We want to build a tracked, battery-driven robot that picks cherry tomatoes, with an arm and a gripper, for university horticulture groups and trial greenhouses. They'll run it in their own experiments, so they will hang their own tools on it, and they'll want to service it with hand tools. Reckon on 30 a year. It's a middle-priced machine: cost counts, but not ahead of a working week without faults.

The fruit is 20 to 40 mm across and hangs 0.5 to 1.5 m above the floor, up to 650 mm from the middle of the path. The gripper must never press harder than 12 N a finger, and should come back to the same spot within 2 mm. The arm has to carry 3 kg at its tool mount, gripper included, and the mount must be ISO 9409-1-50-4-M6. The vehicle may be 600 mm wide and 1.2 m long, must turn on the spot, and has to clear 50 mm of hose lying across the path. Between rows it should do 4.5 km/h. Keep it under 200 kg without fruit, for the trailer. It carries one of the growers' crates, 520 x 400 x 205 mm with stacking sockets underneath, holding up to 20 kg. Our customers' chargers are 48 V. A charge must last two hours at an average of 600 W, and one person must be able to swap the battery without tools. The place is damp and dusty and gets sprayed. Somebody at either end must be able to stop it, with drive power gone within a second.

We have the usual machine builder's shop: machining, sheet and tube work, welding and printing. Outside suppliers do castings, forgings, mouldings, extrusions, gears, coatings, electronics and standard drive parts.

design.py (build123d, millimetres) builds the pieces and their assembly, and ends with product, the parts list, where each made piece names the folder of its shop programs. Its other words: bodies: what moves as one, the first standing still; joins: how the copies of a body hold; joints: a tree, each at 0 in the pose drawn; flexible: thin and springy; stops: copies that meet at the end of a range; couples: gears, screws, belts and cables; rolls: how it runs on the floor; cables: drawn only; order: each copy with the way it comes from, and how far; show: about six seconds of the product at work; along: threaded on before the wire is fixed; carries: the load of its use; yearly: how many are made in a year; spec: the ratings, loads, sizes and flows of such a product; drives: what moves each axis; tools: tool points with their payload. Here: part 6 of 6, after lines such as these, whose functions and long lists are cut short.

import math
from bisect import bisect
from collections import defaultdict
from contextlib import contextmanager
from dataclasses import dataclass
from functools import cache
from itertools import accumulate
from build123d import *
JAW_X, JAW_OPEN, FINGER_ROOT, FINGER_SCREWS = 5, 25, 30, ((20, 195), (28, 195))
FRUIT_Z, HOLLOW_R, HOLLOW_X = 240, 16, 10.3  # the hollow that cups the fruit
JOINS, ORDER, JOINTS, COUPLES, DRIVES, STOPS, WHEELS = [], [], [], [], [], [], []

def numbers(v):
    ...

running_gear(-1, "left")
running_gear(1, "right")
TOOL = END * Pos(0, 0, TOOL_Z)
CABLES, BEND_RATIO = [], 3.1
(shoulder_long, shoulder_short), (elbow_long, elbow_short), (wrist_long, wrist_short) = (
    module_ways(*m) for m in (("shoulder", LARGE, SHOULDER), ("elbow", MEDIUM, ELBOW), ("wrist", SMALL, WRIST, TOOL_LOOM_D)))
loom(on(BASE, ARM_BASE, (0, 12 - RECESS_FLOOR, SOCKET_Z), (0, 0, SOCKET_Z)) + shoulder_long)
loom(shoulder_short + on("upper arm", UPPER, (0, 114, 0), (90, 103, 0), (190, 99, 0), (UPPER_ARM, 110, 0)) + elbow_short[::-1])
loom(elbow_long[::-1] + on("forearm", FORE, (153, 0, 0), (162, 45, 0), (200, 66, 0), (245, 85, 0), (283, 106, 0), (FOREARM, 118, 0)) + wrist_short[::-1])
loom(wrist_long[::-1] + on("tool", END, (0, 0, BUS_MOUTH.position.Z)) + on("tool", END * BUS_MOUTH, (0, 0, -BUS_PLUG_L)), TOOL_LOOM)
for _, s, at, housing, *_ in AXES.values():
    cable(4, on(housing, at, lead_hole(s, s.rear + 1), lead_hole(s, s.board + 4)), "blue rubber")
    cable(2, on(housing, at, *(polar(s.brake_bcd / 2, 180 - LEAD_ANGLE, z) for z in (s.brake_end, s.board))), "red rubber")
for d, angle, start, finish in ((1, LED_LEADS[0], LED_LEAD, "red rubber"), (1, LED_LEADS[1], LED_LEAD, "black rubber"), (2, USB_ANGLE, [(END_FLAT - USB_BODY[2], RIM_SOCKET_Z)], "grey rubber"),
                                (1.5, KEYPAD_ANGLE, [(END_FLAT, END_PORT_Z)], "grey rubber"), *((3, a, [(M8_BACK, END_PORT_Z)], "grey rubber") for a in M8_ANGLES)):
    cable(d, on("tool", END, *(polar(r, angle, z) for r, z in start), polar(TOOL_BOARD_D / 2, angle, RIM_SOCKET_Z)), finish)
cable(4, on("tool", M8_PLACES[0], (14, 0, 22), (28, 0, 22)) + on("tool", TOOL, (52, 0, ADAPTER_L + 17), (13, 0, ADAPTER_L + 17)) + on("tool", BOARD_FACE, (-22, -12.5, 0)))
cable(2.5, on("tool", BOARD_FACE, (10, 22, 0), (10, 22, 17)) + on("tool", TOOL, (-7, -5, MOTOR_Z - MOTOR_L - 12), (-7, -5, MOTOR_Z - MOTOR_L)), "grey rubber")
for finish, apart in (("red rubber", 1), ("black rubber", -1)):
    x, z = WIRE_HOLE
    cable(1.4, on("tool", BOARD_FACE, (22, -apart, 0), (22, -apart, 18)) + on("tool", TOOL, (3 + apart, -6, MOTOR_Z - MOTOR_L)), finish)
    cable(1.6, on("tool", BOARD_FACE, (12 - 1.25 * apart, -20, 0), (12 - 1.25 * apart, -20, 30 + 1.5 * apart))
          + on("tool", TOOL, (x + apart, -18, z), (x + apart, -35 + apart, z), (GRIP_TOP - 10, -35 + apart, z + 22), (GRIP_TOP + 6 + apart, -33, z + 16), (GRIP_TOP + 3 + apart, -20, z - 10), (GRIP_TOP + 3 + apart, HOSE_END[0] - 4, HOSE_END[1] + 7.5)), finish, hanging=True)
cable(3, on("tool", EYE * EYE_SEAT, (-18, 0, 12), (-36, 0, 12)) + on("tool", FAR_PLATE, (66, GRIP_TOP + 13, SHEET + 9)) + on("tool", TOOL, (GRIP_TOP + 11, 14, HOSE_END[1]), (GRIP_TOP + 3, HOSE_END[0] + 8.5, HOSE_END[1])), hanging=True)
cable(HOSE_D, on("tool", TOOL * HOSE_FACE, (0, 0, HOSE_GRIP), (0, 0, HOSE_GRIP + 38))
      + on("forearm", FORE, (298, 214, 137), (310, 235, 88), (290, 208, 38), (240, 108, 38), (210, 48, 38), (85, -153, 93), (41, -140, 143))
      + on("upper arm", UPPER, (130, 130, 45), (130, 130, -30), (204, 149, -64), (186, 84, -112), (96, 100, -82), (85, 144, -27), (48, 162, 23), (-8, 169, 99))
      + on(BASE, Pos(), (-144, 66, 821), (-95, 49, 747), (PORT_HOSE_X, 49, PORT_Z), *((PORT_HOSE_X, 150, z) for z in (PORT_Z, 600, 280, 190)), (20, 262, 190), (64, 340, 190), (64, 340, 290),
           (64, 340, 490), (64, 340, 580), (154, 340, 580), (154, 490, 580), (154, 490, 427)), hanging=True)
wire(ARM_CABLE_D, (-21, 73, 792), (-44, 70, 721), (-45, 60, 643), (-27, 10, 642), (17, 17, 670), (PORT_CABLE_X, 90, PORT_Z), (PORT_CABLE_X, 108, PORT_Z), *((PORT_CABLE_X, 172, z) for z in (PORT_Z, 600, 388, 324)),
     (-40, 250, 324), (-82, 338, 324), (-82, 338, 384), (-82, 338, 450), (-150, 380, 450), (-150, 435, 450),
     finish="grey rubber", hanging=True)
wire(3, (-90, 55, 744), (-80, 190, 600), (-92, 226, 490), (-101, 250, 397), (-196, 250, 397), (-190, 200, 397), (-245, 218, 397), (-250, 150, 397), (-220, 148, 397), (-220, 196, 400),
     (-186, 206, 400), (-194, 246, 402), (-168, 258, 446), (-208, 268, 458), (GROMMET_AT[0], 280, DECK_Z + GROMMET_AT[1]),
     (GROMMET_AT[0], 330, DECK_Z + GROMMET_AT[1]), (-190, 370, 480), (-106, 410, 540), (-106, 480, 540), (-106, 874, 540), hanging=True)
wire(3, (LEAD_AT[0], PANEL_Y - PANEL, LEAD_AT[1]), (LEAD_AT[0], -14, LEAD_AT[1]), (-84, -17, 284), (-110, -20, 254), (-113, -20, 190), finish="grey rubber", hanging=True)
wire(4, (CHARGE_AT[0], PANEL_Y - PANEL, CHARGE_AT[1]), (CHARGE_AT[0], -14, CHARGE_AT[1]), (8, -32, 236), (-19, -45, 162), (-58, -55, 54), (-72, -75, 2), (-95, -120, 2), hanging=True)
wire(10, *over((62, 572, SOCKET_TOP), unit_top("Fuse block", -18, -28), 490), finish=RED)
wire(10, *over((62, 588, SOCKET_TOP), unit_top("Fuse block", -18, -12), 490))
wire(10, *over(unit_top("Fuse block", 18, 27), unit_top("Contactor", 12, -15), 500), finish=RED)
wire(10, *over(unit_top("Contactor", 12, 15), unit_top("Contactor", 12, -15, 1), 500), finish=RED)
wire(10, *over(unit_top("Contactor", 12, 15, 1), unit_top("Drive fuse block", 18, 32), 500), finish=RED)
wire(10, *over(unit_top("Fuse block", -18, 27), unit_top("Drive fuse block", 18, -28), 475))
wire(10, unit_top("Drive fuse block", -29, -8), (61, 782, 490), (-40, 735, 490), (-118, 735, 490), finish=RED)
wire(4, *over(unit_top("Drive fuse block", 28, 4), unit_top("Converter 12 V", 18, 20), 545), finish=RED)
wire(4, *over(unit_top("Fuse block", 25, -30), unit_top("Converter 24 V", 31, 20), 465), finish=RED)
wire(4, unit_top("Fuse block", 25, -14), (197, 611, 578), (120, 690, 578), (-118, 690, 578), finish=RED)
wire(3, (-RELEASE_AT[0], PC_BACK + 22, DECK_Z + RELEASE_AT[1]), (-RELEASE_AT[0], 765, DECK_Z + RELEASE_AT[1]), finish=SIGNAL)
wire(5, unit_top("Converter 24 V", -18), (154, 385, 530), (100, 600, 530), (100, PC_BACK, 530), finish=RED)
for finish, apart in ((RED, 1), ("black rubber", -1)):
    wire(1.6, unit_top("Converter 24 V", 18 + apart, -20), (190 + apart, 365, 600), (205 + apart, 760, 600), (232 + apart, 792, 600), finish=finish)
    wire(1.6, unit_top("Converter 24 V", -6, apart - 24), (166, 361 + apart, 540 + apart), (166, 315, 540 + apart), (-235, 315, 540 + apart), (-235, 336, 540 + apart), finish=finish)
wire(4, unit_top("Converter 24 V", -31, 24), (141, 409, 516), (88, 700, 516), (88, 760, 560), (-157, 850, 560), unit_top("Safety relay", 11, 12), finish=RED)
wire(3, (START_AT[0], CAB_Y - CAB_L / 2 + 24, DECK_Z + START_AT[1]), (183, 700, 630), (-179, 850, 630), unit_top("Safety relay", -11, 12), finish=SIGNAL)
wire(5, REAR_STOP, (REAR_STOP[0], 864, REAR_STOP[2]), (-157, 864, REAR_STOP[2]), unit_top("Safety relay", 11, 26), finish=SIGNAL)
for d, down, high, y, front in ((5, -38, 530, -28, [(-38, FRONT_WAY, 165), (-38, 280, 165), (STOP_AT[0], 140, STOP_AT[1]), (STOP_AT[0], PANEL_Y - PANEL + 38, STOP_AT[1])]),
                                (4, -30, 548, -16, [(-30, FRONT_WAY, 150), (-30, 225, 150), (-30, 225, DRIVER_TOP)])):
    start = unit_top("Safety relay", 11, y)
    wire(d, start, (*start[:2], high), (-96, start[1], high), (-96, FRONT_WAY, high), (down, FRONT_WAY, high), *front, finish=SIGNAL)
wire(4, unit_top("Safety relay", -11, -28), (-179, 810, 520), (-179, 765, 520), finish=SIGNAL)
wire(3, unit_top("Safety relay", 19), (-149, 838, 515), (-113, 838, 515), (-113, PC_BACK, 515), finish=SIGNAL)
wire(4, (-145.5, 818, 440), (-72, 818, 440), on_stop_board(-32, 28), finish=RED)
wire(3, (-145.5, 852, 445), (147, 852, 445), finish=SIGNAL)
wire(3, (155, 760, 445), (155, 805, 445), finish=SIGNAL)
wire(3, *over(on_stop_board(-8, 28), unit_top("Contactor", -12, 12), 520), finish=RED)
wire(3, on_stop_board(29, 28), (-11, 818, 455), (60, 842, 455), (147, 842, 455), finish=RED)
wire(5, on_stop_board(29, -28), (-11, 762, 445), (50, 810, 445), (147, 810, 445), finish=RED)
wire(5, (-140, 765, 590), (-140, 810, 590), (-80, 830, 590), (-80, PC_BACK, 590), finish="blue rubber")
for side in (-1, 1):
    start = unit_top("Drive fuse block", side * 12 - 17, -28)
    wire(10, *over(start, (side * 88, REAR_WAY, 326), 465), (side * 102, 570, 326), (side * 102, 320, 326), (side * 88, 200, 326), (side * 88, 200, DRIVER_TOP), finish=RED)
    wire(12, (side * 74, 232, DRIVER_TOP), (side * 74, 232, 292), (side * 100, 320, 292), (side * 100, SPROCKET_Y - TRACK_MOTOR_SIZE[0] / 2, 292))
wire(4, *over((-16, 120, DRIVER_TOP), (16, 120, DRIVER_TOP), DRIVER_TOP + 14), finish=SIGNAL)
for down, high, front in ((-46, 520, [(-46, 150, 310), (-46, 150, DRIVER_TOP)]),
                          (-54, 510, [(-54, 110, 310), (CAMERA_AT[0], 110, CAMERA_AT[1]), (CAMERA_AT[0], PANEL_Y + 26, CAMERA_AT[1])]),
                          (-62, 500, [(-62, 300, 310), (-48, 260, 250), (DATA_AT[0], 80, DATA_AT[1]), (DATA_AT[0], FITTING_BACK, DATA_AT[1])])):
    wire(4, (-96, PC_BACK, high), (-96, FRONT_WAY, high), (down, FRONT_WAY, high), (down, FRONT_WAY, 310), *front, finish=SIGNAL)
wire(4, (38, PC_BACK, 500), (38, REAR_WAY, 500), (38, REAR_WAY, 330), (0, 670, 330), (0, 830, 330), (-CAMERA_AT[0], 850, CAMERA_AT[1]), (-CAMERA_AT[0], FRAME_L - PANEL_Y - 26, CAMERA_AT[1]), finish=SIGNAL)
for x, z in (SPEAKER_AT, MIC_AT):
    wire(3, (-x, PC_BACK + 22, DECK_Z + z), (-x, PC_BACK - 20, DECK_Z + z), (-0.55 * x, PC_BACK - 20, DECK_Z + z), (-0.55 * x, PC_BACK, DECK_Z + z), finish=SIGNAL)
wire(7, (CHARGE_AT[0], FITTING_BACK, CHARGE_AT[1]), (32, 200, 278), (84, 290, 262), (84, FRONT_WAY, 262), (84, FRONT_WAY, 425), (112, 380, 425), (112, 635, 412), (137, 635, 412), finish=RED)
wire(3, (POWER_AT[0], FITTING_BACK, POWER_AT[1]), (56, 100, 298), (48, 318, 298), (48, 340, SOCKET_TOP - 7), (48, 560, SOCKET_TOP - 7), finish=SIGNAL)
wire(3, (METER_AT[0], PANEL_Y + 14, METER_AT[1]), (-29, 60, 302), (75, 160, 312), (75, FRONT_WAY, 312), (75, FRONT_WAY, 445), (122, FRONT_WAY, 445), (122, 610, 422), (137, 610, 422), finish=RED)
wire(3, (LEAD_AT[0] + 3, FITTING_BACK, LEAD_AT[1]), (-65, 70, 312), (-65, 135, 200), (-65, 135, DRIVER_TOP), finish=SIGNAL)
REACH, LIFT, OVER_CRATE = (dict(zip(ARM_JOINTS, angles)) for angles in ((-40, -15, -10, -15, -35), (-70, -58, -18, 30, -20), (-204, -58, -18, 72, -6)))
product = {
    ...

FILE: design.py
    # 48 V 100 A: battery, two 25 mm2 cores (10 mm), fuse block with the main fuse and the negative bus. The peak is 30 + 30 + 25 + 1 A for the drives and 5 A for the rest.
    # 48 V drives: 25 mm2 through both contactors in series to the drive fuse block, and a 25 mm2 return; from there 2 x 4 mm2 (10 mm) to each track driver (32 A fuse) and to the arm controller (25 A fuse).
    # 48 V panel: charging socket on a 10 A branch (2 x 1.5 mm2, 7 mm), voltmeter on a 1 A branch (3 mm); the power switch only closes the pack's 10 mA wake input (3 mm).
    # 24 V 5 A: converter on a 5 A branch; it feeds the panel computer (5 mm), the safety relay (4 mm) and each fan (two leads).
    # 48 V standby: a 5 A branch ahead of the contactors feeds the arm controller's logic (4 mm). It makes the 24 V 3 A that the EtherCAT P quad carries to each joint drive's logic and brake, and to the tool board.
    # 12 V 5 A: converter on the drive fuse block's 5 A branch (4 mm), behind both contactors; the hose, its connector and the red and black wires feed the gripper board, which drives the finger motor and
    # reads its encoder and its current.
    # 5 V: the computer's USB ports feed both travel cameras (4 mm), the picking camera (3 mm, along the hose), microphone and speaker (3 mm).
    # Track motors: phases (4 mm2), brake and encoder in one 12 mm cable to their driver; CAN (4 mm) from the computer to both drivers, the data socket and the service lead.
    # Arm, 48 V 25 A: 10 mm hybrid cable (2 x 2.5 mm2, EtherCAT P) to the base plug; the loom chains J2, J1, J4, J3, J6 and J5, and two pairs (2 mm) go on to the tool board. The controller plans its moves within the 25 A.
    # Each joint drive runs its motor (4 mm lead) and brake (2 mm lead), and reads both encoder rings with its own heads.
    # 24 V 1 A: the tool board serves keypad, USB socket, light ring and both M8 sockets (3 mm); its RS-485 master commands the gripper board through the M8 plug (4 mm).
    # Stop: both buttons (5 mm) lie in series in the two channels of the safety relay. It starts as the start button (3 mm) is let go, and only if both contactors' mirror contacts (3 mm) are closed.
    # Its two instant outputs tell the track drivers and the arm controller (4 mm) to brake on their motors, which takes them 0.3 s; the controller halts the gripper too, and the holding brakes then close.
    # Its two delayed outputs go to the stop board (4 mm), which feeds each coil (3 mm) and precharges the drives across the second contactor (5 mm): after 0.5 s both contactors cut all nine drives.
    # Its signal contact goes to the computer (3 mm).
    # Brake release without drive power: while the release button (3 mm) or a key on the wrist is held, the controller lifts the chosen joint's brake, and its drive shorts the motor, so the arm sinks slowly.
    # In hull and cabinet the cables are tied to adhesive mounts, which are left out
    "cables": CABLES,
    "rolls": {"along": [0, -1, 0], "wheels": WHEELS},
    # The arm is rated 3 kg at its flange, and gripper and camera take one of them; the rest is put at the fingers, which themselves hold only fruit
    "tools": [{"on": "Gripper base-1", "at": numbers((TOOL * Pos(0, 0, FRUIT_Z)).position), "payload_kg": 2}],
    "carries": [{"on": ["Crate-1"], "newtons": 200}],
    "spec": {"grams": 150000, "volts": 48, "watts": 600, "run_hours": 2, "mates": [["Tool flange-1", "PCD 50"]],
             "work": [{"drive": "gripper", "by": "motor", "out": "upper finger", "travel": JAW_OPEN, "newtons": 8, "rated": 170}]},
    "show": [{"move": {"roll": 300}, "seconds": 0.8},
             {"move": {**REACH, "gripper": 125}, "seconds": 1},
             {"move": {"gripper": 25}, "seconds": 0.6},
             {"move": {"J6 tool roll": 120}, "seconds": 0.7},
             {"move": LIFT, "seconds": 0.8},
             {"move": OVER_CRATE, "seconds": 1.2},
             {"move": {"gripper": 125}, "seconds": 0.6},
             {"move": {**LIFT, "J6 tool roll": 0, "gripper": 0}, "seconds": 1.2}],
}
